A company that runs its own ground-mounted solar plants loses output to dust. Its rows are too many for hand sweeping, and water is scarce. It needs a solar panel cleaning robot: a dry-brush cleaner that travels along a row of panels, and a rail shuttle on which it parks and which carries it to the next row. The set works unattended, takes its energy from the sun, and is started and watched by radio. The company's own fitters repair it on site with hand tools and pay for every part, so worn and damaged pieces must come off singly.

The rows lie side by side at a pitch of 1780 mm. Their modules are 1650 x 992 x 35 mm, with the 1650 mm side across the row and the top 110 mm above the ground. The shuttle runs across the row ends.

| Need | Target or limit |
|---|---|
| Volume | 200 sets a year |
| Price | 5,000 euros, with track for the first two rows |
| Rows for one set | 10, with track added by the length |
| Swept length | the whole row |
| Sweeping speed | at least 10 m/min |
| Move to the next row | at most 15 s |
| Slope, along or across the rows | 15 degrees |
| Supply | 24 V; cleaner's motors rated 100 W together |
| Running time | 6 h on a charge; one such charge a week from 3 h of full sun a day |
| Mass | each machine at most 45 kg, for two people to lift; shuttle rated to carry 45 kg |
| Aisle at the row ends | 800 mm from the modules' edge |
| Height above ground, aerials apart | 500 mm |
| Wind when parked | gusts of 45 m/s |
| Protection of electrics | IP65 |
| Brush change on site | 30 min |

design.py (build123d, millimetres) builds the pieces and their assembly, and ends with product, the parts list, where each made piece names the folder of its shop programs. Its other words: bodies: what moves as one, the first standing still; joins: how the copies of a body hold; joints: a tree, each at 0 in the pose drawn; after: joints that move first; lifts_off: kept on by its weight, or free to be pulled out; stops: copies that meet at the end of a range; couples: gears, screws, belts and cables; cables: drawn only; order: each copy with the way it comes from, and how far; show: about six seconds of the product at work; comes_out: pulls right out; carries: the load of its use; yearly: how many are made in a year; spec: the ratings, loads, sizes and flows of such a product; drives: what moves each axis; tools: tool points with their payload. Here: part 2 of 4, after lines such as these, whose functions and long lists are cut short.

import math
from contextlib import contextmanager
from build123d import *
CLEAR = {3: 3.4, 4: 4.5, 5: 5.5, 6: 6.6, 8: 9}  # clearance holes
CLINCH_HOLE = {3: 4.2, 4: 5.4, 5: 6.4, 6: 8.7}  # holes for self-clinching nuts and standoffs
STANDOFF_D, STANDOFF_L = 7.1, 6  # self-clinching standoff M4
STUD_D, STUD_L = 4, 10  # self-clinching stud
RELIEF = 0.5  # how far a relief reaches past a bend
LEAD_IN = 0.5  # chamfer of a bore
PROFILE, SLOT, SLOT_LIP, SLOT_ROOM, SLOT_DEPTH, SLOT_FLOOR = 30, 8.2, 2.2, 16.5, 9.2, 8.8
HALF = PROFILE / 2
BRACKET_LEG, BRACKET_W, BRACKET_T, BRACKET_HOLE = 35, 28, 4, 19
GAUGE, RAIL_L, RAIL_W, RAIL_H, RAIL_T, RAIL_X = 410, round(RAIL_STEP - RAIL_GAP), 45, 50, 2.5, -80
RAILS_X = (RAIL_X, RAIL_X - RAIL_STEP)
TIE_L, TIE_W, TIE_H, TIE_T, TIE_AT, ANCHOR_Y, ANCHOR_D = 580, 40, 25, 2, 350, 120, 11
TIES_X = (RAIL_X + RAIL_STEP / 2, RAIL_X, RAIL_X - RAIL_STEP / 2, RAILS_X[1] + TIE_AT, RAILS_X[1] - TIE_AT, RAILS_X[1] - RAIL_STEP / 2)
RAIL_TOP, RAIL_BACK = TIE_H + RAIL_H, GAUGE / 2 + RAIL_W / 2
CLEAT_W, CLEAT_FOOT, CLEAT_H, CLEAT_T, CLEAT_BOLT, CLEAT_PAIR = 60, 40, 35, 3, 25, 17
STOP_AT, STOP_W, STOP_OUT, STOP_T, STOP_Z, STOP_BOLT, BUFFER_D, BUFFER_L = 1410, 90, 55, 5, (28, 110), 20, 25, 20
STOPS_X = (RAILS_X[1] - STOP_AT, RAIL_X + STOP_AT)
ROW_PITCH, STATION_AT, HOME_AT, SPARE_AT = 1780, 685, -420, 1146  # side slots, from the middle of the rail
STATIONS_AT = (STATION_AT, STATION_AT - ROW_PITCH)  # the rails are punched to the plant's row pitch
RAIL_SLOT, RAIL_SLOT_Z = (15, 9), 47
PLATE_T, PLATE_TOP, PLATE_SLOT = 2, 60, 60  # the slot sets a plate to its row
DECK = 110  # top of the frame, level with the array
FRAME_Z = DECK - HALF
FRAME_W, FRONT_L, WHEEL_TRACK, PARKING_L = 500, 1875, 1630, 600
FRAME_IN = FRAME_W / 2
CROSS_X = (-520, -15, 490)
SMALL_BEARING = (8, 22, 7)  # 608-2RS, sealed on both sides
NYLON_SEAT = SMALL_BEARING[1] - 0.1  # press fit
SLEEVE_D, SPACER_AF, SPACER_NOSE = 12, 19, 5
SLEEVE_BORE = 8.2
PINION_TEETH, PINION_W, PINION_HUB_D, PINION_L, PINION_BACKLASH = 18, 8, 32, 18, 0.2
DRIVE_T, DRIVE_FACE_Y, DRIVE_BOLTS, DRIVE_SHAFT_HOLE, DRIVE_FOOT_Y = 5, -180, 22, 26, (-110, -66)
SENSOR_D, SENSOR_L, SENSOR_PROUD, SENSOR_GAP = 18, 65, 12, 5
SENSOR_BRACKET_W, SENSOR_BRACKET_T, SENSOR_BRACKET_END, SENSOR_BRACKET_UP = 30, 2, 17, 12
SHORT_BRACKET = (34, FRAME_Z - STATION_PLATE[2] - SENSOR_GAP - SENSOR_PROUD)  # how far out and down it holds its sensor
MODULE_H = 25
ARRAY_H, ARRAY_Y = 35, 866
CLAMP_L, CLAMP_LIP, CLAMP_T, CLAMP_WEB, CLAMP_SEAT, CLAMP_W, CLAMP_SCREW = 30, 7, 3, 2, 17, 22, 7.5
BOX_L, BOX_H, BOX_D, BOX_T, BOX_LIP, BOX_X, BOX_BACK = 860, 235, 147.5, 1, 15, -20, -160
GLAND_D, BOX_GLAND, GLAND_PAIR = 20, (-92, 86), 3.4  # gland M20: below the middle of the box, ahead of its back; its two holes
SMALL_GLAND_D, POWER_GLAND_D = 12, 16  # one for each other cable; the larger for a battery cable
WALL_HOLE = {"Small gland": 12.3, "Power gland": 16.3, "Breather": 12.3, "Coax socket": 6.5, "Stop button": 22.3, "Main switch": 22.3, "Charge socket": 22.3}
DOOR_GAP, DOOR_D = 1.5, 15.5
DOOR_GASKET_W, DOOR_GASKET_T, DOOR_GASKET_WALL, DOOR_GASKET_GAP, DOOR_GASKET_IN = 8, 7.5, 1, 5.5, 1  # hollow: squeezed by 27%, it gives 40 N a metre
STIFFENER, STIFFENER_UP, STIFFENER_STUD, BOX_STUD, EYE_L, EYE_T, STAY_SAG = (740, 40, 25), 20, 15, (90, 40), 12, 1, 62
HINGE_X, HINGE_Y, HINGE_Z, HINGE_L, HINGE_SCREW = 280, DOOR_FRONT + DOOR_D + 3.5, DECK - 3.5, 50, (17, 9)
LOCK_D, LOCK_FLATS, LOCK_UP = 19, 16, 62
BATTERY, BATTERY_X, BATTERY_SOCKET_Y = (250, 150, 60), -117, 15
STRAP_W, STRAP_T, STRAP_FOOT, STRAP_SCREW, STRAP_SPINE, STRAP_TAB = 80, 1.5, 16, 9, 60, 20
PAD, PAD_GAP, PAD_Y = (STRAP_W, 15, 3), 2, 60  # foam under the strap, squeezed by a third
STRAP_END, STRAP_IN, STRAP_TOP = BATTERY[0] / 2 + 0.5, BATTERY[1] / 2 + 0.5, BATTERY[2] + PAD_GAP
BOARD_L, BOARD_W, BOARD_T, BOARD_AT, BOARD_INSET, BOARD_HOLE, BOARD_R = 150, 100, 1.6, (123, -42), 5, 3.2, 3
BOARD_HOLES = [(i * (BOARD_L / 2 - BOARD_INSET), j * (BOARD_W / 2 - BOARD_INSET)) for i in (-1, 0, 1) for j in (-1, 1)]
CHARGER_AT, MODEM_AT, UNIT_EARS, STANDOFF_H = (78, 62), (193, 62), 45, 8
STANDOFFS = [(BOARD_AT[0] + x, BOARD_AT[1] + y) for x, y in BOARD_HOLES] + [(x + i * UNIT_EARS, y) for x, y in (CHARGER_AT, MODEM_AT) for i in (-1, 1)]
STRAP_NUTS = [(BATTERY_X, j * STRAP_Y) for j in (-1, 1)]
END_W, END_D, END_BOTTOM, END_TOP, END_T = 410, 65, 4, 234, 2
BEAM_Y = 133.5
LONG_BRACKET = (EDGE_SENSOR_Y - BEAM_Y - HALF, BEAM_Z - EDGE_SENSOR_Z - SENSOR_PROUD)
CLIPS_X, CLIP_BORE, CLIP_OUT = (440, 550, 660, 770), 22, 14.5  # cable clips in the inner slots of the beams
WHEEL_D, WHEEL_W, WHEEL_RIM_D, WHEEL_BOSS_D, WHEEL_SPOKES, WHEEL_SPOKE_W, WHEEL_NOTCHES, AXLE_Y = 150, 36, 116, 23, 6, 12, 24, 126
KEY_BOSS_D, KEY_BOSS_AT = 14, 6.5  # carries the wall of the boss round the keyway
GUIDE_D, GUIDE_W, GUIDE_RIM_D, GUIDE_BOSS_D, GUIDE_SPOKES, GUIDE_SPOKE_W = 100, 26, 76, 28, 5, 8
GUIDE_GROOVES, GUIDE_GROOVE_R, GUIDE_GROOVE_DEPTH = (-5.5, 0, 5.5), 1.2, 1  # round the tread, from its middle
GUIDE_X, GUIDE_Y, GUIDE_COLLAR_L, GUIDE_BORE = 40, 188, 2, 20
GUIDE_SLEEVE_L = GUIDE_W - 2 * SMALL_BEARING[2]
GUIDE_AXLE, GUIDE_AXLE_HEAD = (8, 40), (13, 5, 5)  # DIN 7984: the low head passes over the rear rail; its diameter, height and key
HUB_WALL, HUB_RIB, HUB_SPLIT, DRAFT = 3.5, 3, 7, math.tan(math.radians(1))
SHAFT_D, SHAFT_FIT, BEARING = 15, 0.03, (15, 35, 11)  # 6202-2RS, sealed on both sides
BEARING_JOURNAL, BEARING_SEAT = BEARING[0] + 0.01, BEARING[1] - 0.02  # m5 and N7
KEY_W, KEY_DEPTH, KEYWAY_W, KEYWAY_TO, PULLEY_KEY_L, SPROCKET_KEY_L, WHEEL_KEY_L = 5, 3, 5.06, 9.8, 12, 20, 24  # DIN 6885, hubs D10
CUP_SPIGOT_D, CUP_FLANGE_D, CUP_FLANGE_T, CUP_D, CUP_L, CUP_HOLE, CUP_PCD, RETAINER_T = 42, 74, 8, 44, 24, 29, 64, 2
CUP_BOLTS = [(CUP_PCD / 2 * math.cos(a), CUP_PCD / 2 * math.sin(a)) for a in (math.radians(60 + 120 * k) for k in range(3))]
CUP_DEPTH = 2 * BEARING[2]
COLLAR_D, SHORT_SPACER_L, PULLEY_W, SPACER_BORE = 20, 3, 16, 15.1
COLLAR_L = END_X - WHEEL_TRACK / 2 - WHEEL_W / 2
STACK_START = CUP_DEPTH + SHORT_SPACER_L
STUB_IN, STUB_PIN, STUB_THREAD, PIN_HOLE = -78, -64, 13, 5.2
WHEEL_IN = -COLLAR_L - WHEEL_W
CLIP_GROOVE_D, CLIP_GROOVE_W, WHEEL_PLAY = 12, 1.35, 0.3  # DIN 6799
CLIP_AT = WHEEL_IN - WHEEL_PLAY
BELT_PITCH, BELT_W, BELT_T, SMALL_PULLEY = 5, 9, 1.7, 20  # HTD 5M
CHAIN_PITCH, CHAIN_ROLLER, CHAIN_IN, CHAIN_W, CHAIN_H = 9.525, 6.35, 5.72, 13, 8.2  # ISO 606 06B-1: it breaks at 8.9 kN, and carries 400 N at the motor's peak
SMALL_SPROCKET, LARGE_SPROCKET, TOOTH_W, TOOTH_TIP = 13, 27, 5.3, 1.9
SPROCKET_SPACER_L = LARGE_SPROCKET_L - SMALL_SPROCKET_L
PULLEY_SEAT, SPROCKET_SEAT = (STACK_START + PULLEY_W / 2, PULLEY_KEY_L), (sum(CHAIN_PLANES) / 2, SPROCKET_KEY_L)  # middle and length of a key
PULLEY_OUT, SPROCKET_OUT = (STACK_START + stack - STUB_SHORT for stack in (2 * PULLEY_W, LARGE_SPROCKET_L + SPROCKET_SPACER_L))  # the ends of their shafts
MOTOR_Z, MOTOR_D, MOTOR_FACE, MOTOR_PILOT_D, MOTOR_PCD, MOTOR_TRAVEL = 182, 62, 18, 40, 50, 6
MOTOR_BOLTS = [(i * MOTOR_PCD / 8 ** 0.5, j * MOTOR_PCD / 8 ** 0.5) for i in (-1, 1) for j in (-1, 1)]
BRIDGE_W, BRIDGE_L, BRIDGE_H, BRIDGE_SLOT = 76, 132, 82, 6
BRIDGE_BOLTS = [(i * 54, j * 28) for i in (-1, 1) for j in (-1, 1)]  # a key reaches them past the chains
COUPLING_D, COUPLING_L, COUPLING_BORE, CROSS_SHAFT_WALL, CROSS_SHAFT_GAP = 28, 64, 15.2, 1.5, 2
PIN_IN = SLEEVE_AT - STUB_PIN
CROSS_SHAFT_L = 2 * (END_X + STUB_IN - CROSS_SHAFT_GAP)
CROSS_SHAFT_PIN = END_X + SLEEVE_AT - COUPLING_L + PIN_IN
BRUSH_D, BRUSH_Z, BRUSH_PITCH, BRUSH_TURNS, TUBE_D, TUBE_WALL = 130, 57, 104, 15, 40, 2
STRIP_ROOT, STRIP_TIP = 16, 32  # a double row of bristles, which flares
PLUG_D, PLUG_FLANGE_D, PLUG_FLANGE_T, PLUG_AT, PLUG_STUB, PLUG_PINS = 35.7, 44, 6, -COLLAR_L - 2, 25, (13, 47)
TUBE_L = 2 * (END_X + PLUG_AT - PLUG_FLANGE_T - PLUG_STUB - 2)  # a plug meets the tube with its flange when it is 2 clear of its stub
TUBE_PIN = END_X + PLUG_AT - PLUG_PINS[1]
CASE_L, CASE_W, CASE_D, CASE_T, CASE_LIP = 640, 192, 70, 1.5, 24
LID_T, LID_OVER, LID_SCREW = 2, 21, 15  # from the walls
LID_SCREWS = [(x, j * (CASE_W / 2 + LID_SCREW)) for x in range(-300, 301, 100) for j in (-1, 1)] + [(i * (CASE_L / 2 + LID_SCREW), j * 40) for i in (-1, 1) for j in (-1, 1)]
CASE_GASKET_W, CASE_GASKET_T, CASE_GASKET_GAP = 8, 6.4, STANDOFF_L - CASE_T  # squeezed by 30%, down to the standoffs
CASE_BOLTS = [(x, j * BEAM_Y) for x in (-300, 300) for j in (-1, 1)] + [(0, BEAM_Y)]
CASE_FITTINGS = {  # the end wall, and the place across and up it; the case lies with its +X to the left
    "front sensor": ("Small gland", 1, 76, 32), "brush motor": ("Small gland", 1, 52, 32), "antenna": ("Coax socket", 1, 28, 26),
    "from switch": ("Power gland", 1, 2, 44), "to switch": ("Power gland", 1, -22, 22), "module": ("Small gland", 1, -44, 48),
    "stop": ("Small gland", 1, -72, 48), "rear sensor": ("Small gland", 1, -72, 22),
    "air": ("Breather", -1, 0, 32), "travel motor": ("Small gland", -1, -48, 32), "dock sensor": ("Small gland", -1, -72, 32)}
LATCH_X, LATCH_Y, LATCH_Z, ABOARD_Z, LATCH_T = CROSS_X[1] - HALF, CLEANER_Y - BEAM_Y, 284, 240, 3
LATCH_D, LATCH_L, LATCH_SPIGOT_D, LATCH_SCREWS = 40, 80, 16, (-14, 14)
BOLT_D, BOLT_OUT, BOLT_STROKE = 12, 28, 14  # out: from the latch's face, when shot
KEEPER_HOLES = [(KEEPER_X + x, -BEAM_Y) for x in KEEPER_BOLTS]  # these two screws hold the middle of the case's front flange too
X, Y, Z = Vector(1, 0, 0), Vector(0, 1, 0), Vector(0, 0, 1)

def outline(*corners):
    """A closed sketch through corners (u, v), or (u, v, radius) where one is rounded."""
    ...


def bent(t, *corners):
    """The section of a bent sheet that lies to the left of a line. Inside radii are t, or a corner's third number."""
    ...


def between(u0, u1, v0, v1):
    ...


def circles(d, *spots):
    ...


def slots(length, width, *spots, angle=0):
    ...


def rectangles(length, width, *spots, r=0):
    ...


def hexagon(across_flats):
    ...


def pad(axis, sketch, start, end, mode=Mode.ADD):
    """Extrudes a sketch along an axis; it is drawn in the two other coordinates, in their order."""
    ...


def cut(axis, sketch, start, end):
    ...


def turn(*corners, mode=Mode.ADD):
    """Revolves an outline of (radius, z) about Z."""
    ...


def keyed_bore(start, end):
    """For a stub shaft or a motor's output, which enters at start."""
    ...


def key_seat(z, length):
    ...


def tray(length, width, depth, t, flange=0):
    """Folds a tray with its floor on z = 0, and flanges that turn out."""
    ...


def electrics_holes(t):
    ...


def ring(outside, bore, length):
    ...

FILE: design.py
def make_bearing_retainer():
    with BuildPart() as retainer:
        pad("z", circles(CUP_FLANGE_D + 6), -RETAINER_T, 0)
        cut("z", circles(CUP_HOLE), -RETAINER_T, 0)
        cut("z", circles(CLEAR[5], *CUP_BOLTS), -RETAINER_T, 0)
    return retainer.part


def stub_shaft(out, inner, pin, key_seats):
    """Pulley seat, bearing journal, collar and a cross-drilled inner end; inside a BuildPart."""
    seat, slip = BEARING_JOURNAL / 2, (SHAFT_D - SHAFT_FIT) / 2
    turn((0, inner), (slip - 1, inner), (slip, inner + 1), (slip, -COLLAR_L), (COLLAR_D / 2, -COLLAR_L), (COLLAR_D / 2, 0), (seat, 0), (seat, CUP_DEPTH),
         (slip, CUP_DEPTH + 1), (slip, out - 0.5), (slip - 0.5, out), (0, out))
    cut("z", circles(6), out - STUB_THREAD, out)
    cut("z", circles(5), out - STUB_THREAD - 3, out)
    for z, length in key_seats:
        key_seat(z, length)
    cut("x", circles(PIN_HOLE, (0, pin)), -seat, seat)


WHEEL_SHAFT = (SPROCKET_OUT, STUB_IN, STUB_PIN, [(WHEEL_IN + WHEEL_W / 2, WHEEL_KEY_L), SPROCKET_SEAT])
BRUSH_SHAFT = (PULLEY_OUT, PLUG_AT - PLUG_STUB, PLUG_AT - PLUG_PINS[0], [PULLEY_SEAT])


def make_wheel_shaft():
    with BuildPart() as shaft:
        stub_shaft(*WHEEL_SHAFT)
        groove = between(CLIP_GROOVE_D / 2, SHAFT_D / 2, CLIP_AT - CLIP_GROOVE_W, CLIP_AT)
        revolve(Plane.XZ * groove, Axis.Z, mode=Mode.SUBTRACT)
    return shaft.part


def make_brush_shaft():
    with BuildPart() as shaft:
        stub_shaft(*BRUSH_SHAFT)
    return shaft.part


def make_short_spacer():
    return ring(COLLAR_D, SPACER_BORE, SHORT_SPACER_L)


def make_long_spacer():
    return ring(COLLAR_D, SPACER_BORE, PULLEY_W)


def make_sprocket_spacer():
    return ring(COLLAR_D, SPACER_BORE, SPROCKET_SPACER_L)


def make_motor_bridge():
    """Holds a gearmotor by its face; its slots tension chains or belt. +X is up."""
    with BuildPart() as bridge:
        line = [(BRIDGE_W / 2, MOTOR_FACE), (BRIDGE_W / 2, END_T), (BRIDGE_L / 2, END_T)]
        pad("x", bent(END_T, *((-u, v) for u, v in line[::-1]), *line), -BRIDGE_H / 2, BRIDGE_H / 2)
        cut("z", circles(MOTOR_PILOT_D + 0.2), MOTOR_FACE, MOTOR_FACE + END_T)
        cut("z", circles(CLEAR[5], *MOTOR_BOLTS), MOTOR_FACE, MOTOR_FACE + END_T)
        cut("z", slots(BRIDGE_SLOT + 2 * MOTOR_TRAVEL, BRIDGE_SLOT, *((up, side) for side, up in BRIDGE_BOLTS)), END_T, 2 * END_T)
    return bridge.part


# ---------------------------------------------------------------- wheels
def drafted(r, width, way=1):
    """A wall of a hub: radius r at the parting, falling away with draft to both faces."""
    split = width - HUB_SPLIT
    return [(r - way * DRAFT * split, 0), (r, split), (r - way * DRAFT * HUB_SPLIT, width)]


def rim_line(d, width):
    """The outside of a rim, with the bead that keys the tyre."""
    low, (r, split), high = drafted(d / 2, width)
    return [low, (r, split - 2), (r + 1, split - 1), (r + 1, split + 1), (r, split + 2), high]


def spoked_hub(rim_d, width, boss_d, spokes, spoke_w):
    """Rim, boss and T spokes, inside a BuildPart."""
    split, rib = width - HUB_SPLIT, HUB_RIB / 2
    turn(*rim_line(rim_d, width), *drafted(rim_d / 2 - HUB_WALL, width, -1)[::-1])
    turn((0, 0), *drafted(boss_d / 2, width), (0, width))
    half = [(rib - DRAFT * (split - 4), 4), (rib, split - rib), (spoke_w / 2 - 0.2, split - rib), (spoke_w / 2, split), (spoke_w / 2 - 0.2, split + rib)]
    section = Plane.YZ * outline(*half, *((-u, v) for u, v in half[::-1]))
    for k in range(spokes):
        spin = Rot(0, 0, 360 * k / spokes)
        extrude(spin * Pos(boss_d / 4, 0, 0) * section, rim_d / 2 - HUB_WALL / 2 - boss_d / 4, dir=(spin * Pos(X)).position)


def tyre(d, rim_d, width):
    """A tread whose middle third is flat; inside a BuildPart."""
    r = d / 2
    turn(*rim_line(rim_d, width)[::-1], (r - 1.5, 0, 4), (r, width / 3), (r, 2 * width / 3), (r - 1.5, width, 4))


def make_wheel_hub():
    with BuildPart() as hub:
        spoked_hub(WHEEL_RIM_D, WHEEL_W, WHEEL_BOSS_D, WHEEL_SPOKES, WHEEL_SPOKE_W)
        lobe = Plane.XZ * outline((0, 0), *drafted(KEY_BOSS_D / 2, WHEEL_W), (0, WHEEL_W))
        revolve(Pos(KEY_BOSS_AT, 0, 0) * lobe, Axis((KEY_BOSS_AT, 0, 0), Z))
        keyed_bore(0, WHEEL_W)
    return hub.part


def make_wheel_tyre():
    shoulder = WHEEL_W / 3 - 1
    with BuildPart() as tread:
        tyre(WHEEL_D, WHEEL_RIM_D, WHEEL_W)
        for turned_by, z in ((0, 0), (0.5, WHEEL_W - shoulder)):
            with BuildSketch(Plane.XY.offset(z)), PolarLocations(WHEEL_D / 2, WHEEL_NOTCHES, start_angle=turned_by * 360 / WHEEL_NOTCHES):
                Rectangle(6, 4)
            extrude(amount=shoulder, mode=Mode.SUBTRACT)
    return tread.part


def make_guide_hub():
    seat, deep = NYLON_SEAT / 2, SMALL_BEARING[2]
    with BuildPart() as hub:
        spoked_hub(GUIDE_RIM_D, GUIDE_W, GUIDE_BOSS_D, GUIDE_SPOKES, GUIDE_SPOKE_W)
        turn((0, 0), (seat + 0.5, 0), (seat, 0.5), (seat, deep), (GUIDE_BORE / 2 + DRAFT * GUIDE_SLEEVE_L, deep), (GUIDE_BORE / 2, GUIDE_W - deep),
             (seat, GUIDE_W - deep), (seat, GUIDE_W - 0.5), (seat + 0.5, GUIDE_W), (0, GUIDE_W), mode=Mode.SUBTRACT)
    return hub.part


def make_guide_tyre():
    with BuildPart() as tread:
        tyre(GUIDE_D, GUIDE_RIM_D, GUIDE_W)
        with BuildSketch(Plane.XZ), Locations(*((GUIDE_D / 2 - GUIDE_GROOVE_DEPTH + GUIDE_GROOVE_R, GUIDE_W / 2 + z) for z in GUIDE_GROOVES)):
            Circle(GUIDE_GROOVE_R)
        revolve(axis=Axis.Z, mode=Mode.SUBTRACT)
    return tread.part


def make_guide_sleeve():
    return ring(SLEEVE_D, SLEEVE_BORE, GUIDE_SLEEVE_L)


def make_guide_collar():
    return ring(SLEEVE_D, SLEEVE_BORE, GUIDE_COLLAR_L)


# ---------------------------------------------------------------- cross shaft, brush and case
def pinned_tube(d, wall, length, pin):
    with BuildPart() as tube:
        pad("z", circles(d), -length / 2, length / 2)
        cut("z", circles(d - 2 * wall), -length / 2, length / 2)
        cut("x", circles(PIN_HOLE, (0, -pin), (0, pin)), -d / 2, d / 2)
    return tube.part


def make_cross_shaft():
    return pinned_tube(SHAFT_D, CROSS_SHAFT_WALL, CROSS_SHAFT_L, CROSS_SHAFT_PIN)


def make_brush_tube():
    return pinned_tube(TUBE_D, TUBE_WALL, TUBE_L, TUBE_PIN)


def pinned_sleeve(d, pins, *flange):
    """Joins a stub shaft to a tube. With its two bolts out it slides along the tube, which then drops out between the end boxes."""
    r, bore = d / 2, COUPLING_BORE / 2
    with BuildPart() as sleeve:
        turn((bore + LEAD_IN, 0), *(flange or [(r - 1, 0), (r, 1)]), (r, COUPLING_L - 1), (r - 1, COUPLING_L),
             (bore + LEAD_IN, COUPLING_L), (bore, COUPLING_L - LEAD_IN), (bore, LEAD_IN))
        cut("x", circles(PIN_HOLE, *((0, z) for z in pins)), -r, r)
    return sleeve.part


COUPLING_PINS = (PIN_IN, COUPLING_L - PIN_IN)


def make_coupling():
    return pinned_sleeve(COUPLING_D, COUPLING_PINS)


def make_brush_plug():
    """Its flange is the grip, and stops it on the end of the tube."""
    r = PLUG_FLANGE_D / 2
    return pinned_sleeve(PLUG_D, PLUG_PINS, (r - 1, 0), (r, 1), (r, PLUG_FLANGE_T), (PLUG_D / 2, PLUG_FLANGE_T))


def make_case():
    """Its long flanges hang under the beams. Its corners and the slits between its flanges are welded shut and dressed; the beads aren't drawn."""
    x, y, end = CASE_L / 2 + CASE_T + RELIEF, CASE_W / 2 + CASE_T + RELIEF, CASE_L / 2 + CASE_LIP
    with BuildPart() as case:
        tray(CASE_L, CASE_W, CASE_D, CASE_T, CASE_LIP)
        for side in (-1, 1):
            pad("z", between(-end, end, side * y, side * (BEAM_Y + HALF)), CASE_D - CASE_T, CASE_D)
            pad("z", between(side * x, side * end, RELIEF - y, y - RELIEF), CASE_D - CASE_T, CASE_D)
        electrics_holes(CASE_T)
        cut("z", circles(CLEAR[6], *((-u, -v) for u, v in CASE_BOLTS + KEEPER_HOLES)), CASE_D - CASE_T, CASE_D)
        cut("z", circles(STANDOFF_D, *LID_SCREWS), CASE_D - CASE_T, CASE_D)
        for piece, i, *spot in CASE_FITTINGS.values():
            cut("x", circles(WALL_HOLE[piece], tuple(spot)), 0, i * CASE_L / 2)
    return case.part


def make_case_lid():
    """With the module unclamped, it is unscrewed and lifted from above."""
    with BuildPart() as lid:
        pad("z", rectangles(CASE_L + 2 * LID_OVER, CASE_W + 2 * LID_OVER, r=6), 0, LID_T)
        cut("z", circles(CLEAR[4], *LID_SCREWS), 0, LID_T)
    return lid.part


# ---------------------------------------------------------------- bought: fasteners and small parts
def shank(d, length):
    turn((0, 0), (d / 2, 0), (d / 2, 0.6 - length), (d / 2 - 0.6, -length), (0, -length))


def make_cap_screw(d, length):  # ISO 4762
    head, key = {5: (8.5, 4), 6: (10, 5), 8: (13, 6)}[d]
    with BuildPart() as screw:
        turn((0, 0), (head / 2, 0), (head / 2, 0.9 * d), (0.45 * head, d), (0, d))
        shank(d, length)
        cut("z", hexagon(key), 0.45 * d, d)
    return screw.part


def make_guide_axle():  # DIN 7984
    head, high, key = GUIDE_AXLE_HEAD
    with BuildPart() as screw:
        turn((0, 0), (head / 2, 0), (head / 2, high, 0.8), (0, high))
        shank(*GUIDE_AXLE)
        cut("z", hexagon(key), 0.25 * high, high)
    return screw.part


def make_button_screw(d, length):  # ISO 7380
    head, key = {5: (9.5, 3), 6: (10.5, 4), 8: (14, 5)}[d]
    with BuildPart() as screw:
        turn((0, 0), (head / 2, 0), (head / 2, 0.08 * d), (0.4 * head, 0.35 * d), (0.24 * head, 0.55 * d), (0, 0.55 * d))
        shank(d, length)
        cut("z", hexagon(key), 0.22 * d, d)
    return screw.part


def make_pan_screw(d, length):  # ISO 7045
    head, high = {3: (5.6, 2.4), 4: (8, 3.1)}[d]
    with BuildPart() as screw:
        turn((0, 0), (head / 2, 0), (head / 2, high, 0.55 * high), (0, high))
        shank(d, length)
        cut("z", rectangles(d, 0.2 * d), 0.45 * high, high)
        cut("z", rectangles(0.2 * d, d), 0.45 * high, high)
    return screw.part


def make_hex_bolt(length):  # ISO 4017, M8
    with BuildPart() as bolt:
        pad("z", hexagon(13), 0, 5.3)
        shank(8, length)
    return bolt.part


def make_nut(d, across_flats, high, insert=0):
    with BuildPart() as nut:
        pad("z", hexagon(across_flats), 0, high)
        if insert:
            pad("z", circles(0.85 * across_flats), high, high + insert)
        cut("z", circles(d), 0, high + insert)
    return nut.part


def make_clinch_nut(d, outside, high):
    with BuildPart() as nut:
        turn((d / 2, -0.9), (CLINCH_HOLE[d] / 2, -0.9), (CLINCH_HOLE[d] / 2, 0), (outside / 2, 0), (outside / 2, high), (d / 2, high))
    return nut.part


def make_blind_nut(d, outside, high, deep):
    """Its closed end keeps a wall watertight. The knurl and undercut that the sheet is pressed into aren't drawn."""
    with BuildPart() as nut:
        turn((d / 2, -0.9), (CLINCH_HOLE[d] / 2, -0.9), (CLINCH_HOLE[d] / 2, 0), (outside / 2, 0), (outside / 2, high, 1), (0, high), (0, deep), (d / 2, deep))
    return nut.part


def make_blind_standoff():
    """Its flush head and undercut, which the sheet is pressed into, aren't drawn."""
    with BuildPart() as standoff:
        pad("z", circles(CLINCH_HOLE[3]), 0, STANDOFF_H)
        cut("z", circles(3), STANDOFF_H - 5.5, STANDOFF_H)
    return standoff.part


def make_stud():
    with BuildPart() as stud:
        turn((0, 0), (STUD_D / 2, 0), (STUD_D / 2, STUD_L - 0.5), (STUD_D / 2 - 0.5, STUD_L), (0, STUD_L))
    return stud.part


def make_stay_eye():
    """The end of a wire stay; its shank points along +X."""
    with BuildPart() as eye:
        pad("z", circles(9), 0, EYE_T)
        pad("z", between(0, EYE_L, -2, 2), 0, EYE_T)
        cut("z", circles(4.3), 0, EYE_T)
    return eye.part


def make_case_gasket():
    """Sponge strip, laid as a ring on the flanges; drawn at its free height."""
    length, width, w = CASE_L + 2 * CASE_T, CASE_W + 2 * CASE_T, CASE_GASKET_W
    with BuildPart() as gasket:
        pad("z", rectangles(length + 2 * w, width + 2 * w, r=w + 1), 0, CASE_GASKET_T)
        cut("z", rectangles(length, width, r=1), 0, CASE_GASKET_T)
    return gasket.part


def make_door_gasket():
    """A hollow D, laid as a ring and vented toward the inside; drawn at its free height."""
    w, high, wall, r = DOOR_GASKET_W / 2, DOOR_GASKET_T, DOOR_GASKET_WALL, DOOR_GASKET_W
    a, b = (size / 2 - DOOR_GASKET_IN - w - r for size in (BOX_L, BOX_H))
    shape = lambda t: outline((r - w + t, t), (r + w - t, t), (r + w - t, high - t, w - 0.5 - t), (r - w + t, high - t, w - 0.5 - t))
    section = Plane.XZ * (shape(0) - shape(wall))
    with BuildPart() as gasket:
        for k, (x, y, run) in enumerate(((a, b, 2 * b), (-a, b, 2 * a), (-a, -b, 2 * b), (a, -b, 2 * a))):
            corner = Pos(x, y, 0) * Rot(0, 0, 90 * k)
            revolve(corner * section, Axis((x, y, 0), Z), 90)
            extrude(corner * section, run, dir=-corner.y_axis.direction)
        cut("x", circles(2, (0, 2.2)), -a - r, a + r)
    return gasket.part


def make_grommet(hole, t, bore=0):
    """For a sheet from z = -t to 0; without a bore it is a plug."""
    r, lip = hole / 2, 1.5
    with BuildPart() as grommet:
        turn((bore / 2, -t - lip), (r, -t - lip), (r + 0.7, -t), (r, -t), (r, 0), (r + 2, 0), (r + 2, lip), (bore / 2, lip))
    return grommet.part


def make_cable_clip():
    """z = 0 is the face of the profile; its foot is a tight fit in the slot, which runs along X."""
    foot = [(SLOT / 2, 0), (SLOT / 2, -SLOT_LIP), (7.5, -SLOT_LIP), (7.5, -5)]
    with BuildPart() as clip:
        pad("x", outline((9, 3), (9, 0), *foot, *((-u, v) for u, v in foot[::-1]), (-9, 0), (-9, 3)), -4, 4)
        pad("x", circles(CLIP_BORE + 3, (0, CLIP_OUT)), -4, 4)
        cut("x", circles(CLIP_BORE, (0, CLIP_OUT)), -4, 4)
    return clip.part


def make_battery_pad():
    with BuildPart() as foam:
        pad("z", rectangles(*PAD[:2]), -PAD[2], 0)
    return foam.part


def make_slot_nut(d):
    """z = 0 is the face of the profile; the slot runs along X. A sprung ball on the slot's floor keeps it where it is put."""
    half = [(3.9, -0.7), (3.9, -SLOT_LIP), (7.6, -SLOT_LIP), (7.6, -5.4), (5, -8)]
    with BuildPart() as nut:
        pad("x", outline(*half, *((-u, v) for u, v in half[::-1])), -8, 8)
        with Locations((6, 0, 1.5 - SLOT_DEPTH)):
            Sphere(1.5)
        cut("z", circles(d), -8, 0)
    return nut.part


def make_corner_bracket():
    leg, t, w = BRACKET_LEG, BRACKET_T, BRACKET_W / 2
    with BuildPart() as bracket:
        pad("y", outline((0, 0), (leg, 0), (leg, t), (t, leg), (0, leg)), -w, w)
        cut("y", between(t, leg, t, leg), 3 - w, w - 3)
        cut("z", slots(13, CLEAR[6], (BRACKET_HOLE + 1, 0)), 0, t)
        cut("x", slots(13, CLEAR[6], (0, BRACKET_HOLE + 1), angle=90), 0, t)
    return bracket.part


def make_e_clip():  # DIN 6799
    with BuildPart() as clip:
        pad("z", circles(23), 0, 1.3)
        cut("z", circles(CLIP_GROOVE_D), 0, 1.3)
        cut("z", between(0, 12, -5.2, 5.2), 0, 1.3)
    return clip.part


def make_key(length):  # DIN 6885 A; lies in a seat on +X of a shaft along Z
    with BuildPart() as key:
        pad("x", slots(length, KEY_W, (0, 0), angle=90), SHAFT_D / 2 - KEY_DEPTH, SHAFT_D / 2 - KEY_DEPTH + KEY_W)
    return key.part


def make_buffer(stud):
    with BuildPart() as buffer:
        turn((0, 0), (BUFFER_D / 2, 0), (BUFFER_D / 2, BUFFER_L, 3), (0, BUFFER_L))
        shank(6, stud)
    return buffer.part


# ---------------------------------------------------------------- bought: drives
def pulley_radius(teeth):
    return teeth * BELT_PITCH / (2 * math.pi) - 0.57


def make_pulley(teeth):
    r = pulley_radius(teeth)
    with BuildPart() as pulley:
        with BuildSketch():
            Circle(r)
            with PolarLocations(r - 0.6, teeth):
                Circle(1.55, mode=Mode.SUBTRACT)
        extrude(amount=PULLEY_W)
        pad("z", circles(2 * r + 5), 0, 2)
        pad("z", circles(2 * r + 5), PULLEY_W - 2, PULLEY_W)
        keyed_bore(0, PULLEY_W)
    return pulley.part


def loop(a, b, span):
    """The sketch inside a band round two circles on the X axis."""
    c = (a - b) / span
    s = math.sqrt(1 - c * c)
    with BuildSketch() as sketch:
        with BuildLine():
            ThreePointArc((a * c, a * s), (-a, 0), (a * c, -a * s))
            ThreePointArc((span + b * c, b * s), (span + b, 0), (span + b * c, -b * s))
            for j in (-1, 1):
                Line((a * c, j * a * s), (span + b * c, j * b * s))
        make_face()
    return sketch.sketch


def make_belt(teeth, span):
    """The back of a toothed belt round two like pulleys; its teeth lie in their grooves."""
    r, z = pulley_radius(teeth), ((PULLEY_W - BELT_W) / 2, (PULLEY_W + BELT_W) / 2)
    with BuildPart() as belt:
        pad("z", loop(r + BELT_T, r + BELT_T, span), *z)
        cut("z", loop(r, r, span), *z)
    return belt.part


def sprocket_radius(teeth):
    return CHAIN_PITCH / (2 * math.sin(math.pi / teeth))


def make_sprocket(teeth, length, hub_d, double=False):
    """Its teeth are at the top of its hub; a double one has a second row at the bottom."""
    r, seat, flank = sprocket_radius(teeth), 0.51 * CHAIN_ROLLER, math.radians(25)
    apex, mouth = -seat / math.sin(flank), TOOTH_TIP + 0.2
    half = (mouth - apex) * math.tan(flank)
    gap = outline((apex, 0, seat), (mouth, -half), (mouth, half))
    with BuildPart() as sprocket:
        for z in (length - TOOTH_W, 0)[:1 + double]:
            with BuildSketch(Plane.XY.offset(z)):
                Circle(r + TOOTH_TIP)
                with PolarLocations(r, teeth):
                    add(gap, mode=Mode.SUBTRACT)
            extrude(amount=TOOTH_W)
        pad("z", circles(hub_d), 0, length)
        keyed_bore(0, length)
        turn((0, length), (0, length - SHAFT_D / 2 - LEAD_IN), (SHAFT_D / 2 + LEAD_IN, length), mode=Mode.SUBTRACT)
    return sprocket.part


def make_chain(teeth, other_teeth, span):
    """Shut in place by its connecting link. Its plates are drawn as two bands, and its rollers as a web over the teeth."""
    a, b = sprocket_radius(teeth), sprocket_radius(other_teeth)
    with BuildPart() as chain:
        for more, width, mode in ((CHAIN_H / 2, CHAIN_W, Mode.ADD), (-CHAIN_H / 2, CHAIN_W, Mode.SUBTRACT), (TOOTH_TIP, CHAIN_IN, Mode.SUBTRACT)):
            pad("z", loop(a + more, b + more, span), -width / 2, width / 2, mode)
    return chain.part


MOTOR_END = MOTOR_FACE - 155


def make_gearmotor_case():
    """Planetary gearhead, brushless motor and driver cap, placed as on the wall of an end box."""
    r, face = MOTOR_D / 2, MOTOR_FACE
    with BuildPart() as case:
        turn((0, MOTOR_END), (r - 5, MOTOR_END), (r - 3, MOTOR_END + 2), (r - 3, MOTOR_END + 26), (r - 1, MOTOR_END + 26), (r - 1, face - 62),
             (r, face - 62), (r, face), (MOTOR_PILOT_D / 2, face), (MOTOR_PILOT_D / 2, face + 2), (9.55, face + 2), (9.55, face - 20), (0, face - 20))
        cut("z", circles(5, *MOTOR_BOLTS), face - 12, face)
    return case.part


def output_shaft(start, shoulder, end, seat):
    with BuildPart() as shaft:
        turn((0, start), (9.5, start), (9.5, shoulder), (SHAFT_D / 2, shoulder), (SHAFT_D / 2, end - 0.5), (SHAFT_D / 2 - 0.5, end), (0, end))
        cut("z", circles(6), end - STUB_THREAD, end)
        key_seat(*seat)
    return shaft.part


def make_gearmotor_output(end, seat):
    return output_shaft(MOTOR_FACE - 20, STACK_START, end, seat)

PINION_SEAT = DRIVE_FACE_Y + GAUGE / 2 + PINION_W / 2 - PINION_L  # from the gearbox's face to the pinion's hub
WORM_BOLTS = [(i * DRIVE_BOLTS, j * DRIVE_BOLTS) for i in (-1, 1) for j in (-1, 1)]
WORM_MOTOR, WORM_MOTOR_D = (-28, -30, 172), 70  # where the motor stands on the gearbox, and its top


def make_worm_gearmotor_case():
    """The output looks along +Z from the face on z = 0; the motor stands along +Y."""
    x, z, top = WORM_MOTOR
    with BuildPart() as case:
        pad("z", outline((-48, -32, 8), (33, -32, 8), (33, 40, 8), (-48, 40)), 2 * z, 0)
        pad("y", circles(WORM_MOTOR_D, (x, z)), 40, top - 25)
        pad("y", circles(WORM_MOTOR_D - 4, (x, z)), top - 25, top)
        cut("z", circles(19.1), -30, 0)
        cut("z", circles(6, *WORM_BOLTS), -12, 0)
    return case.part


def make_worm_gearmotor_output():
    return output_shaft(-30, PINION_SEAT, PINION_SEAT + PINION_L - 0.5, (PINION_SEAT + PINION_L / 2, PULLEY_KEY_L))


PLUNGER_D, PLUNGER_Z = 16, (-50, -16)


def make_latch_case():
    """A shot-bolt solenoid with its face on z = 0. Its coil, spring, driver and bolt switch aren't drawn."""
    r, spigot, bore, room, back = LATCH_D / 2, LATCH_SPIGOT_D / 2, BOLT_D / 2 + 0.05, PLUNGER_D / 2 + 0.05, PLUNGER_Z[0] - BOLT_STROKE
    with BuildPart() as case:
        turn((0, -LATCH_L), (r, -LATCH_L, 2), (r, 0), (spigot, 0), (spigot, LATCH_T - LEAD_IN), (spigot - LEAD_IN, LATCH_T), (bore, LATCH_T),
             (bore, PLUNGER_Z[1]), (room, PLUNGER_Z[1]), (room, back), (0, back))
        cut("z", circles(5, *((x, 0) for x in LATCH_SCREWS)), -12, 0)
    return case.part


def make_latch_bolt():
    r, (back, front) = BOLT_D / 2, PLUNGER_Z
    with BuildPart() as bolt:
        turn((0, back), (PLUNGER_D / 2, back), (PLUNGER_D / 2, front), (r, front), (r, BOLT_OUT, 3), (0, BOLT_OUT))
    return bolt.part


def make_brush_strip():
    """Nylon bristles in a steel channel, sold wound as a spiral."""
    root, tip, start = TUBE_D / 2 + 0.03, BRUSH_D / 2, -BRUSH_PITCH * BRUSH_TURNS / 2
    section = Plane.XZ * outline((root, start - STRIP_ROOT / 2), (tip, start - STRIP_TIP / 2), (tip, start + STRIP_TIP / 2), (root, start + STRIP_ROOT / 2))
    with BuildPart() as one_turn:
        sweep(section, Edge.make_helix(BRUSH_PITCH, BRUSH_PITCH, root, (0, 0, start)), is_frenet=True)
    flanks = one_turn.faces().sort_by(SortBy.AREA)[2:]
    faces = [Pos(0, 0, k * BRUSH_PITCH) * face for k in range(BRUSH_TURNS) for face in flanks]
    with BuildPart() as strip:
        add(Solid(Shell([section, *faces, Pos(0, 0, -2 * start) * section])), clean=False)
    return strip.part


# ---------------------------------------------------------------- bought: solar modules
def cell_centres(module):
    return [[(k - (n - 1) / 2) * (s + g) for k in range(n)] for n, s, g in zip(*module[2:5])]


def ribbon_offsets(module):
    count = module[5][0]
    return [(k - (count - 1) / 2) * module[3][1] / max(count, 3) for k in range(count)]


def make_module_frame(module, high=MODULE_H):
    length, width = module[:2]
    with BuildPart() as frame:
        pad("z", rectangles(length, width), 0, high)
        for inset, z0, z1 in ((14, 0, 1.5), (1.5, 1.5, high - 7), (8, high - 7, high), (2, high - 5.5, high - 1.5)):
            cut("z", rectangles(length - 2 * inset, width - 2 * inset), z0, z1)
        for z in (high / 3, 2 * high / 3):
            with BuildSketch(Plane.XY.offset(z - 0.5)):
                Rectangle(length, width)
                Rectangle(length - 1, width - 1, mode=Mode.SUBTRACT)
            extrude(amount=1, mode=Mode.SUBTRACT)
    return frame.part


JUNCTION_IN = 70  # the junction box, from the end of its module


def make_module_laminate(module, high=MODULE_H):
    length, width = module[:2]
    with BuildPart() as laminate:
        pad("z", rectangles(length - 4, width - 4), high - 5.5, high - 1.5)
        pad("z", rectangles(50, 60, (JUNCTION_IN - length / 2, 0), r=4), high - 21, high - 5.5)
    return laminate.part


def make_module_cells(module, high=MODULE_H):
    """The strings of cells, drawn on the glass and not under it."""
    xs, ys = cell_centres(module)
    with BuildPart() as cells:
        with BuildSketch(Plane.XY.offset(high - 1.5)):
            with Locations(*((x, y) for x in xs for y in ys)):
                Rectangle(*module[3])
            with Locations(*((0, y + ribbon_offsets(module)[-1]) for y in ys)):
                Rectangle(xs[-1] - xs[0], module[5][1])
            with Locations((xs[-1], 0)):
                Rectangle(1, ys[-1] - ys[0])
        extrude(amount=0.5)
    return cells.part


def make_module_ribbons(module):
    """Tabbing ribbons along each of the three strings, and the bus ribbons that join the strings in series."""
    (xs, ys), offsets = cell_centres(module), ribbon_offsets(module)
    end = xs[-1] + module[3][0] / 2 + 6
    with BuildPart() as ribbons:
        with BuildSketch(Plane.XY.offset(MODULE_H - 1)):
            with Locations(*((0, y + offset) for y in ys for offset in offsets)):
                Rectangle(2 * end, module[5][1])
            for i in (-1, 1):
                for a, b in ((ys[1], ys[1 - i]), (ys[1 + i], ys[1 + i])):
                    with Locations((i * end, (a + b) / 2)):
                        Rectangle(4, abs(b - a) + 2 * offsets[-1] + 8)
        extrude(amount=0.3)
    return ribbons.part


def make_module_clamp():
    """Its foot stands on the profile, and its screw draws the lip down onto the module's frame."""
    section = outline((-CLAMP_LIP, MODULE_H), (0, MODULE_H), (0, CLAMP_SEAT - CLAMP_T, 1), (CLAMP_W - CLAMP_T, CLAMP_SEAT - CLAMP_T, 1),
                      (CLAMP_W - CLAMP_T, 0), (CLAMP_W, 0), (CLAMP_W, CLAMP_SEAT, 1), (CLAMP_WEB, CLAMP_SEAT),
                      (CLAMP_WEB, MODULE_H + CLAMP_T, 1), (-CLAMP_LIP, MODULE_H + CLAMP_T, 1))
    with BuildPart() as clamp:
        pad("y", section, -CLAMP_L / 2, CLAMP_L / 2)
        cut("z", circles(CLEAR[6], (CLAMP_SCREW, 0)), 0, CLAMP_SEAT)
    return clamp.part


BRICK = (115, 240, DECK - ARRAY_H)


def make_brick():
    with BuildPart() as brick:
        pad("z", rectangles(*BRICK[:2]), 0, BRICK[2])
    return brick.part


# ---------------------------------------------------------------- bought: electrics and fittings
def make_battery():
    length, width, high = BATTERY
    with BuildPart() as battery:
        Box(*BATTERY, align=(Align.CENTER, Align.CENTER, Align.MIN))
        fillet(battery.edges(), 3)
        pad("x", rectangles(18, 10, (BATTERY_SOCKET_Y, high / 2)), length / 2, length / 2 + 6)  # XT60 socket
    return battery.part


def make_potted_unit(high):
    """A charge controller or modem: a case with two ears and a row of terminals."""
    with BuildPart() as unit:
        pad("z", rectangles(2 * UNIT_EARS + 12, 54, r=4), 0, 2)
        pad("z", rectangles(74, 42, (0, 6), r=3), 2, high)
        pad("z", rectangles(48, 12, (0, -21)), 2, 14)
        cut("z", circles(CLEAR[3], (-UNIT_EARS, 0), (UNIT_EARS, 0)), 0, 2)
    return unit.part


def make_sensor():
    """Its sensing face is on z = 0, and its cable leaves at the top."""
    r = SENSOR_D / 2
    with BuildPart() as sensor:
        turn((0, 0), (r - 0.8, 0), (r - 0.8, 8), (r, 8), (r, SENSOR_L - 12), (r - 1, SENSOR_L - 12), (r - 1, SENSOR_L - 4), (4, SENSOR_L - 4), (4, SENSOR_L), (0, SENSOR_L))
    return sensor.part


GLAND_OUT, GLAND_IN = 27, 9


def make_gland():
    """Its seal has a hole for each of its two cables, and closes from 6 to 5."""
    with BuildPart() as gland:
        turn((0, -GLAND_IN), (GLAND_D / 2, -GLAND_IN), (GLAND_D / 2, 10), (11.5, 10), (11.5, 21), (9, GLAND_OUT), (0, GLAND_OUT))
        pad("z", hexagon(24), 0, 5)
        pad("z", hexagon(24), 10, 19)
        cut("z", circles(14), -GLAND_IN, 19)
        cut("z", circles(MODULE_CABLE_D, (-GLAND_PAIR, 0), (GLAND_PAIR, 0)), 19, GLAND_OUT)
    return gland.part


SMALL_GLAND_IN, COAX_OUT, COAX_IN = 8, 20, 12
SMALL_GLAND, POWER_GLAND = (SMALL_GLAND_D, 15, 22, 7), (POWER_GLAND_D, 20, 26, 10)  # thread, across flats, height, largest cable


def make_single_gland(d, across_flats, high, bore):
    """The seal that closes on its cable isn't drawn."""
    r, cap = d / 2, across_flats / 2 - 0.1
    with BuildPart() as gland:
        turn((0, -SMALL_GLAND_IN), (r, -SMALL_GLAND_IN), (r, 6), (cap, 6), (cap, high - 5), (r, high), (0, high))
        pad("z", hexagon(across_flats), 0, 3.5)
        pad("z", hexagon(across_flats), 6, high - 7)
        cut("z", circles(bore), -SMALL_GLAND_IN, high)
    return gland.part


def make_breather():
    with BuildPart() as breather:
        turn((0, -SMALL_GLAND_IN), (SMALL_GLAND_D / 2, -SMALL_GLAND_IN), (SMALL_GLAND_D / 2, 0), (8, 0), (8, 8, 2), (0, 8))
        pad("z", hexagon(17), 0, 3)
    return breather.part


def make_coax_socket():
    """With the antenna's plug screwed on."""
    with BuildPart() as socket:
        turn((0, -COAX_IN), (3.175, -COAX_IN), (3.175, 14), (2.5, COAX_OUT), (0, COAX_OUT))
        pad("z", hexagon(11), 0, 2.5)
        pad("z", hexagon(8), 6, 13)
    return socket.part


BUTTON_IN, BLOCK_R = 38, 9.5
SWITCH_W, SWITCH_L, SWITCH_NECK = 43, 48, 12
SWITCH_TERMINALS = {"battery in": (-12, 0), "battery out": (-12, -13), "module in": (12, -15), "module out": (12, -7), "charge": (0, 15)}  # pairs, on its back


def panel_device(*head):
    """For a hole of 22.3, with its sealed contact block behind the panel; inside a BuildPart."""
    turn((0, -BUTTON_IN), (BLOCK_R, -BUTTON_IN), (BLOCK_R, -14), (11, -14), (11, 0), (15, 0), *head)


def make_stop_button():
    with BuildPart() as button:
        panel_device((15, 8), (9, 8), (9, 15), (20, 15), (20, 27, 8), (0, 27))
    return button.part


def make_main_switch():
    """A cam switch that goes through its panel from behind, with the nut outside; z = 0 is the panel's back."""
    with BuildPart() as switch:
        pad("z", rectangles(SWITCH_W, SWITCH_W, r=5), -SWITCH_L, 0)
        turn((0, 0), (11, 0), (11, SWITCH_NECK), (10, SWITCH_NECK + 1), (0, SWITCH_NECK + 1))
        pad("z", rectangles(20, 7, r=3), SWITCH_NECK, 2 * SWITCH_NECK)
    return switch.part


def make_charge_socket():
    """With its cap on."""
    with BuildPart() as socket:
        panel_device((15, 3), (12.5, 3), (12.5, 16, 2), (0, 16))
    return socket.part


def make_puck_antenna():
    with BuildPart() as puck:
        turn((0, -12), (6, -12), (6, 0), (24, 0), (24, 15, 7), (0, 15))
    return puck.part


def make_magnet_antenna(whip):
    with BuildPart() as antenna:
        turn((0, 0), (15, 0), (15, 6), (7, 12), (3.5, min(38, whip - 8)), (1, min(40, whip - 6)), (1, whip), (0, whip))
        if whip > 100:
            pad("z", circles(4), 0.7 * whip, 0.7 * whip + 8)
            pad("z", circles(3.5), whip - 10, whip)
    return antenna.part


DOWN_THE_POST, CABLE_TIE_Z = (HALF + 3.2, -6), 300  # the module's cable, from the middle of its post


def make_cable_tie():
    """Round a post and the cable beside it; its tail is left on."""
    x, y = DOWN_THE_POST
    band = lambda t: outline((-HALF - t, -HALF - t, 2 + t), (HALF + t, -HALF - t, 2 + t), (x + 4.5 + t, y, 3 + t), (HALF + t, HALF + t, 2 + t), (-HALF - t, HALF + t, 2 + t))
    with BuildPart() as tie:
        pad("z", band(1.2), -2.4, 2.4)
        pad("x", between(-HALF - 6, -HALF, -3.5, 3.5), -13, -5)
        pad("x", bent(1.2, (-HALF - 5, 0), (-HALF - 16, -6, 12), (-HALF - 34, -46)), -11.4, -6.6)
        cut("z", band(0), -4, 4)
    return tie.part


def make_hinge_fixed_leaf():
    """The pin lies on the X axis, and the leaf under the floor of the box. The pin draws out by its head, toward +X."""
    a, floor = HINGE_L / 2, DECK - HINGE_Z
    with BuildPart() as leaf:
        pad("z", between(-a, a, 3.2, 14), floor - 1.5, floor)
        for i in (-1, 1):
            pad("x", circles(6), i * a, i * 10.1)
            pad("x", between(0, 4, floor - 2.5, floor), i * a, i * 10.1)
        pad("x", circles(3), -a, a + 8)
        pad("x", circles(6), a + 6, a + 8)
        cut("z", circles(CLEAR[3], (-HINGE_SCREW[0], HINGE_SCREW[1]), HINGE_SCREW), 0, floor)
    return leaf.part


def make_hinge_door_leaf():
    """Its heel meets the fixed leaf when the door lies level."""
    top = DECK - HINGE_Z - DOOR_GAP - BOX_T
    with BuildPart() as leaf:
        pad("z", between(-HINGE_L / 2, HINGE_L / 2, -15, -3.4), top - 1.5, top)
        pad("z", between(-10, 10, -4, 0), top - 1.5, top)
        pad("x", circles(6), -10, 10)
        pad("x", between(0, 2, -8, 0), -10, 10)
        cut("x", circles(3.06), -10, 10)
    return leaf.part


LOCK_L, KEY_RING_AT, CAM_T, CAM_WING, CAM_RAMP = 18, 30, 3, 17, 3
PLUG_TAIL = LOCK_L + CAM_T + 0.1


def make_lock_barrel():
    with BuildPart() as barrel:
        turn((6.05, -LOCK_L), (LOCK_D / 2, -LOCK_L), (LOCK_D / 2, 0), (14, 0), (14, 3), (11, 7), (7.55, 7), (7.55, 4), (6.05, 4))
        cut("z", rectangles(4, LOCK_D, *((i * (LOCK_FLATS / 2 + 2), 0) for i in (-1, 1))), -LOCK_L, 0)
    return barrel.part


def make_lock_plug():
    """The plug with its key in it; its square tail takes the cam."""
    with BuildPart() as plug:
        turn((0, -LOCK_L - 0.2), (6, -LOCK_L - 0.2), (6, 4), (7.5, 4), (7.5, 7), (0, 7))
        pad("z", rectangles(8, 8, r=1), -PLUG_TAIL, 0)
        cut("z", circles(4), -PLUG_TAIL, 8 - PLUG_TAIL)
        pad("x", rectangles(8, 10, (0, 10)), -1, 1)
        pad("x", circles(23, (0, KEY_RING_AT - 6)), -1, 1)
        cut("x", circles(5, (0, KEY_RING_AT)), -1, 1)
    return plug.part


def make_lock_cam():
    """Cranked; it points along +Y and lies behind the top lip of the box. The gasket loads it with 45 N, which takes 0.8 N m at the key."""
    lip, reach = -2 * BOX_T - DOOR_GASKET_GAP, BOX_H / 2 - LOCK_UP - 9
    with BuildPart() as cam:
        pad("x", bent(CAM_T, (reach - 15, lip), (reach - 22, lip), (reach - 22, -LOCK_L - 0.2), (-10, -LOCK_L - 0.2)), -10, 10)
        wings = bent(CAM_T, (CAM_WING, lip - CAM_RAMP), (2, lip), (-2, lip), (-CAM_WING, lip - CAM_RAMP))  # they draw the door onto its gasket
        pad("y", wings, reach - 15, reach)
        cut("z", rectangles(8.1, 8.1, r=1), -PLUG_TAIL - 1, -LOCK_L)
    return cam.part


def make_cam_screw():
    with BuildPart() as screw:
        turn((0, 0), (7, 0), (7, 1), (4, 1), (4, 3.5, 1.5), (0, 3.5))
        shank(4, 7)
        cut("z", rectangles(4, 0.8), 1.8, 3.5)
    return screw.part


def make_key_ring():
    with BuildPart() as key_ring:
        Torus(11, 0.7)
    return key_ring.part


def make_spare_key():
    """It hangs along -Y from the hole at its origin."""
    with BuildPart() as key:
        pad("x", circles(23, (-6, 0)), -1, 1)
        pad("x", outline((-15, -4), (-42, -4), (-45, -1), (-42, 2), (-38, 1), (-35, 3.5), (-31, 1.5), (-27, 4), (-15, 4)), -1, 1)
        cut("x", circles(5), -1, 1)
    return key.part


# ---------------------------------------------------------------- where each copy sits, in the order of assembly
# Every screw without a lock nut is set with medium thread lock
places, bodies, joins, joints, couples, order = {}, {"track": []}, [], [], [], []
open_steps, slot_nuts = [order], {}


def on(at, z_dir=Z, x_dir=None):
    return Plane(origin=Vector(at), x_dir=x_dir, z_dir=z_dir).location


def fit(piece, place, body):
    """A new copy of a piece on a body; gives its name."""
    places.setdefault(piece, []).append(place)
    bodies.setdefault(body, []).append(name := f"{piece}-{len(places[piece])}")
    return name


def put(*names, way=None, travel=30, **more):
    """A step of the assembly; gives its first copy."""
    open_steps[-1].append({"put": list(names), **({"from": tuple(way.normalized()), "travel": travel} if way else {}), **more})
    return names[0]


@contextmanager
def aside(name, way, travel, **more):
    """Builds a group aside, then brings it in."""
    open_steps.append(steps := [])
    yield steps
    open_steps.pop()
    order.append({"group": name, "steps": steps})
    put("@" + name, way=way, travel=travel, **more)


def screws(piece, spots, way, body, travel=30, then=()):
    """then: the further moves that lead out of a closed place."""
    names = [fit(piece, on(at, way), body) for at in spots]
    put(*names, **({"path": [tuple(move) for move in (way * travel, *then)]} if then else {"way": way, "travel": travel}))
    return names


def clinch(piece, spots, way, body, sheet, then=()):
    joins.extend([name, sheet, "press"] for name in screws(piece, spots, way, body, 20 if then else 12, then))


def hinge(name, carrier, at, axis, **more):
    joints.append({"name": name, "type": "hinge", "on": carrier, "moves": name, "at": tuple(Vector(at)), "axis": tuple(axis), **more})


def member(piece, start, along, length, body, way=None, travel=50):
    """A profile; the slot nuts that it needs are slid in before it is fitted."""
    name = fit(piece, on(start, along, Y if along == X else X), body)
    with aside(name.lower(), way, travel) as steps:
        put(name)
        steps.append({"put": [], "from": tuple(along), "travel": length + PROFILE})
    slot_nuts[name] = steps[-1]["put"], along, body
    return name


def slot_nut(bar, at, out, d=6):
    names, along, body = slot_nuts[bar]
    names.append(fit(f"Slot nut M{d}", on(at, out, along), body))


def bolt_to(bar, at, out, grip, piece="Cap screw M6x12", then=()):
    """A screw through grip millimetres into a slot nut under the point at."""
    slot_nut(bar, at, out)
    screws(piece, [Vector(at) + out * grip], out, slot_nuts[bar][2], then=then)


def corner(at, first, a, second, b, then=()):
    """A corner bracket: one leg runs along a on the first profile, the other along b on the second, if that is a profile too."""
    at, body = Vector(at), slot_nuts[first][2]
    put(fit("Corner bracket", on(at, b, a), body), way=a + b, travel=12)
    bolt_to(first, at + a * BRACKET_HOLE, b, BRACKET_T, then=then)
    if second:
        bolt_to(second, at + b * BRACKET_HOLE, a, BRACKET_T, then=then)


def bearing(size, place, way, inner_body, outer_body, seat):
    inner, outer = fit(f"Bearing {size} inner ring", place, inner_body), fit(f"Bearing {size} outer ring", place, outer_body)
    put(inner, outer, way=way)
    joins.append([outer, seat, "press"])
    return inner


def sensor_in(piece, sheet, seat, up, t, body, proud=SENSOR_PROUD):
    """A sensor between its two nuts, looking against up; gives the point where its cable leaves."""
    with aside(f"sensor on {sheet.lower()}", up, 30):
        put(fit(piece, on(seat - up * proud, up), body))
        screws("Sensor nut", [seat + up * t], up, body, SENSOR_L)
    screws("Sensor nut", [seat], -up, body, 25)
    return seat + up * (SENSOR_L - proud)


def sensor(piece, bar, at, out, up=Z, bracket="Sensor bracket", proud=SENSOR_PROUD):
    """A sensor on its bracket, looking against up; gives the point where its cable leaves."""
    at, body = Vector(at), slot_nuts[bar][2]
    reach, drop = {"Sensor bracket": SHORT_BRACKET, "Sensor arm": LONG_BRACKET}[bracket]
    seat = at + out * reach - up * drop
    name = put(fit(bracket, on(at, up, out), body), way=out)
    bolt_to(bar, at, out, SENSOR_BRACKET_T, "Cap screw M6x10")
    return sensor_in(piece, name, seat, up, SENSOR_BRACKET_T, body, proud)


WALL_NUT = {"Buffer": "Lock nut M6", "Gland": "Gland nut", "Small gland": "Small gland nut", "Power gland": "Power gland nut", "Breather": "Small gland nut", "Coax socket": "Coax nut",
            "Stop button": "Button nut", "Main switch": "Button nut", "Charge socket": "Button nut", "Puck antenna": "Antenna nut"}


def through_wall(piece, at, out, t, body, travel=45, then=()):
    """A fitting and its nut; then leads whichever of them lies inside out of a closed place."""
    inside = Vector(at) - out * t
    if piece == "Main switch":
        put(fit(piece, on(inside, out, Z), body), path=[tuple(move) for move in (out * -travel, *then)])
        screws(WALL_NUT[piece], [at], out, body, travel)
    else:
        put(fit(piece, on(at, out, X if out == Z else Z), body), way=out, travel=travel)
        screws(WALL_NUT[piece], [inside], -out, body, travel, then)


def grommets(piece, spots, out, body, sheet):
    joins.extend([name, sheet, "snap"] for name in screws(piece, spots, out, body, 10))


def solar_module(name, place, body, way, travel, parts=("frame", "laminate", "cells", "ribbons")):
    return put(*(fit(f"{name} {part}", place, body) for part in parts), way=way, travel=travel)


def clamp(frame, bar, edge, out):
    joins.append([put(fit("Module clamp", on(edge, Z, out), slot_nuts[bar][2]), way=Z), frame, "clamp"])
    bolt_to(bar, Vector(edge) + out * CLAMP_SCREW, Z, CLAMP_SEAT, "Cap screw M6x25")


def electrics(floor, t, body, sheet):
    """Battery, board, charge controller and modem on the floor of a tray."""
    up, at = floor.z_dir, lambda x, y, z: floor.from_local_coords((x, y, z))
    seat = lambda x, y, z: on(at(x, y, z), up, floor.x_dir)
    clinch("Blind standoff M3", [at(*p, 0) for p in STANDOFFS], up, body, sheet)
    clinch("Blind nut M5", [at(*p, 0) for p in STRAP_NUTS], -up, body, sheet)
    put(fit("Battery", seat(BATTERY_X, 0, t), body), way=up, travel=BOX_D)
    with aside(f"{body} battery strap", up, BOX_D):
        strap = put(fit("Battery strap", seat(BATTERY_X, 0, t), body))
        for j in (-1, 1):
            joins.append([put(fit("Battery pad", seat(BATTERY_X, j * PAD_Y, t + STRAP_TOP), body), way=-up, travel=STRAP_TOP), strap, "glue"])
    screws("Button screw M5x8", [at(*p, t + STRAP_T) for p in STRAP_NUTS], up, body)
    put(*(fit(piece, seat(*p, STANDOFF_H), body) for piece, p in (("Control board", BOARD_AT), ("Charge controller", CHARGER_AT), ("Modem", MODEM_AT))), way=up, travel=BOX_D)
    screws("Pan screw M3x6", [at(*p, STANDOFF_H + (BOARD_T if k < len(BOARD_HOLES) else 2)) for k, p in enumerate(STANDOFFS)], up, body)


def end_screw(at, out, body):
    """Keeps a keyed hub on its shaft; the key takes the torque."""
    screws("End washer", [at], out, body)
    screws("Button screw M6x12", [at + out * 1.6], out, body)


def bolt_and_nut(heads, out, grip):
    screws("Hex bolt M8x20", heads, out, "track")
    screws("Lock nut M8", [Vector(at) - out * grip for at in heads], -out, "track", 16)


def lay_track():
    put(*(fit("Tie", Pos(x, 0, 0), "track") for x in TIES_X))
    spins = {-1: Rot(0, 0, 0), 1: Rot(0, 0, 180)}
    for x in RAILS_X:
        put(*(fit("Rail", Pos(x, j * GAUGE / 2, RAIL_TOP) * spin, "track") for j, spin in spins.items()), way=Z)
    pairs = [x + i * CLEAT_PAIR for x in TIES_X for i in (1, -1)][1:-1]
    for j, spin in spins.items():
        put(*(fit("Rail cleat", Pos(x, j * RAIL_BACK, TIE_H) * spin, "track") for x in TIES_X), way=Z)
        bolt_and_nut([(x, j * (RAIL_BACK + CLEAT_BOLT), TIE_H + CLEAT_T) for x in TIES_X], Z, CLEAT_T + TIE_T)
        bolt_and_nut([(x, j * (RAIL_BACK + CLEAT_T), RAIL_SLOT_Z) for x in pairs], Y * j, CLEAT_T + RAIL_T)
    put(*(fit("Station plate", Pos(RAIL_X + x, RAIL_T - RAIL_BACK, 0), "track") for x in STATIONS_AT), way=Y)
    put(fit("Home plate", Pos(RAIL_X + HOME_AT, -RAIL_BACK, 0) * Rot(0, 0, 180), "track"), way=-Y)
    bolt_and_nut([*((RAIL_X + x, -RAIL_BACK, RAIL_SLOT_Z) for x in STATIONS_AT), (RAIL_X + HOME_AT, -RAIL_BACK - PLATE_T, RAIL_SLOT_Z)], -Y, PLATE_T + RAIL_T)
    for x, inward in zip(STOPS_X, (X, -X)):
        put(fit("End stop", Pos(x, -RAIL_BACK, 0), "track"), way=-Y)
        bolt_and_nut([(x + i * STOP_BOLT, -RAIL_BACK - STOP_T, RAIL_SLOT_Z) for i in (-1, 1)], -Y, STOP_T + RAIL_T)
        through_wall("Buffer", Vector(x, -FRAME_IN - HALF, FRAME_Z) + inward * (STOP_W / 2), inward, STOP_T, "track", 15)


def build_frame():
    """Gives the front and rear members, and the five that cross them by their X."""
    left, right = -WHEEL_TRACK / 2, WHEEL_TRACK / 2
    front = member("Front member", (-FRONT_L / 2, -FRAME_IN - HALF, FRAME_Z), X, FRONT_L, "shuttle")
    across = {x: member("Parking track", (x, -FRAME_IN, FRAME_Z), Y, PARKING_L, "shuttle", Y) for x in (left, right)}
    across |= {x: member("Cross member", (x, -FRAME_IN, FRAME_Z), Y, FRAME_W, "shuttle", Y) for x in CROSS_X}
    rear = member("Rear member", (left + HALF, FRAME_IN + HALF, FRAME_Z), X, WHEEL_TRACK, "shuttle", Z)
    for x, i in ((left, 1), (right, -1), (right, 1), *((x, 1) for x in CROSS_X)):
        corner((x + i * HALF, -FRAME_IN, FRAME_Z), front, X * i, across[x], Y)
    for x, i in ((left, 1), (right, -1), *((x, 1) for x in CROSS_X)):
        corner((x + i * HALF, FRAME_IN, FRAME_Z), rear, X * i, across[x], -Y)
    return front, rear, across
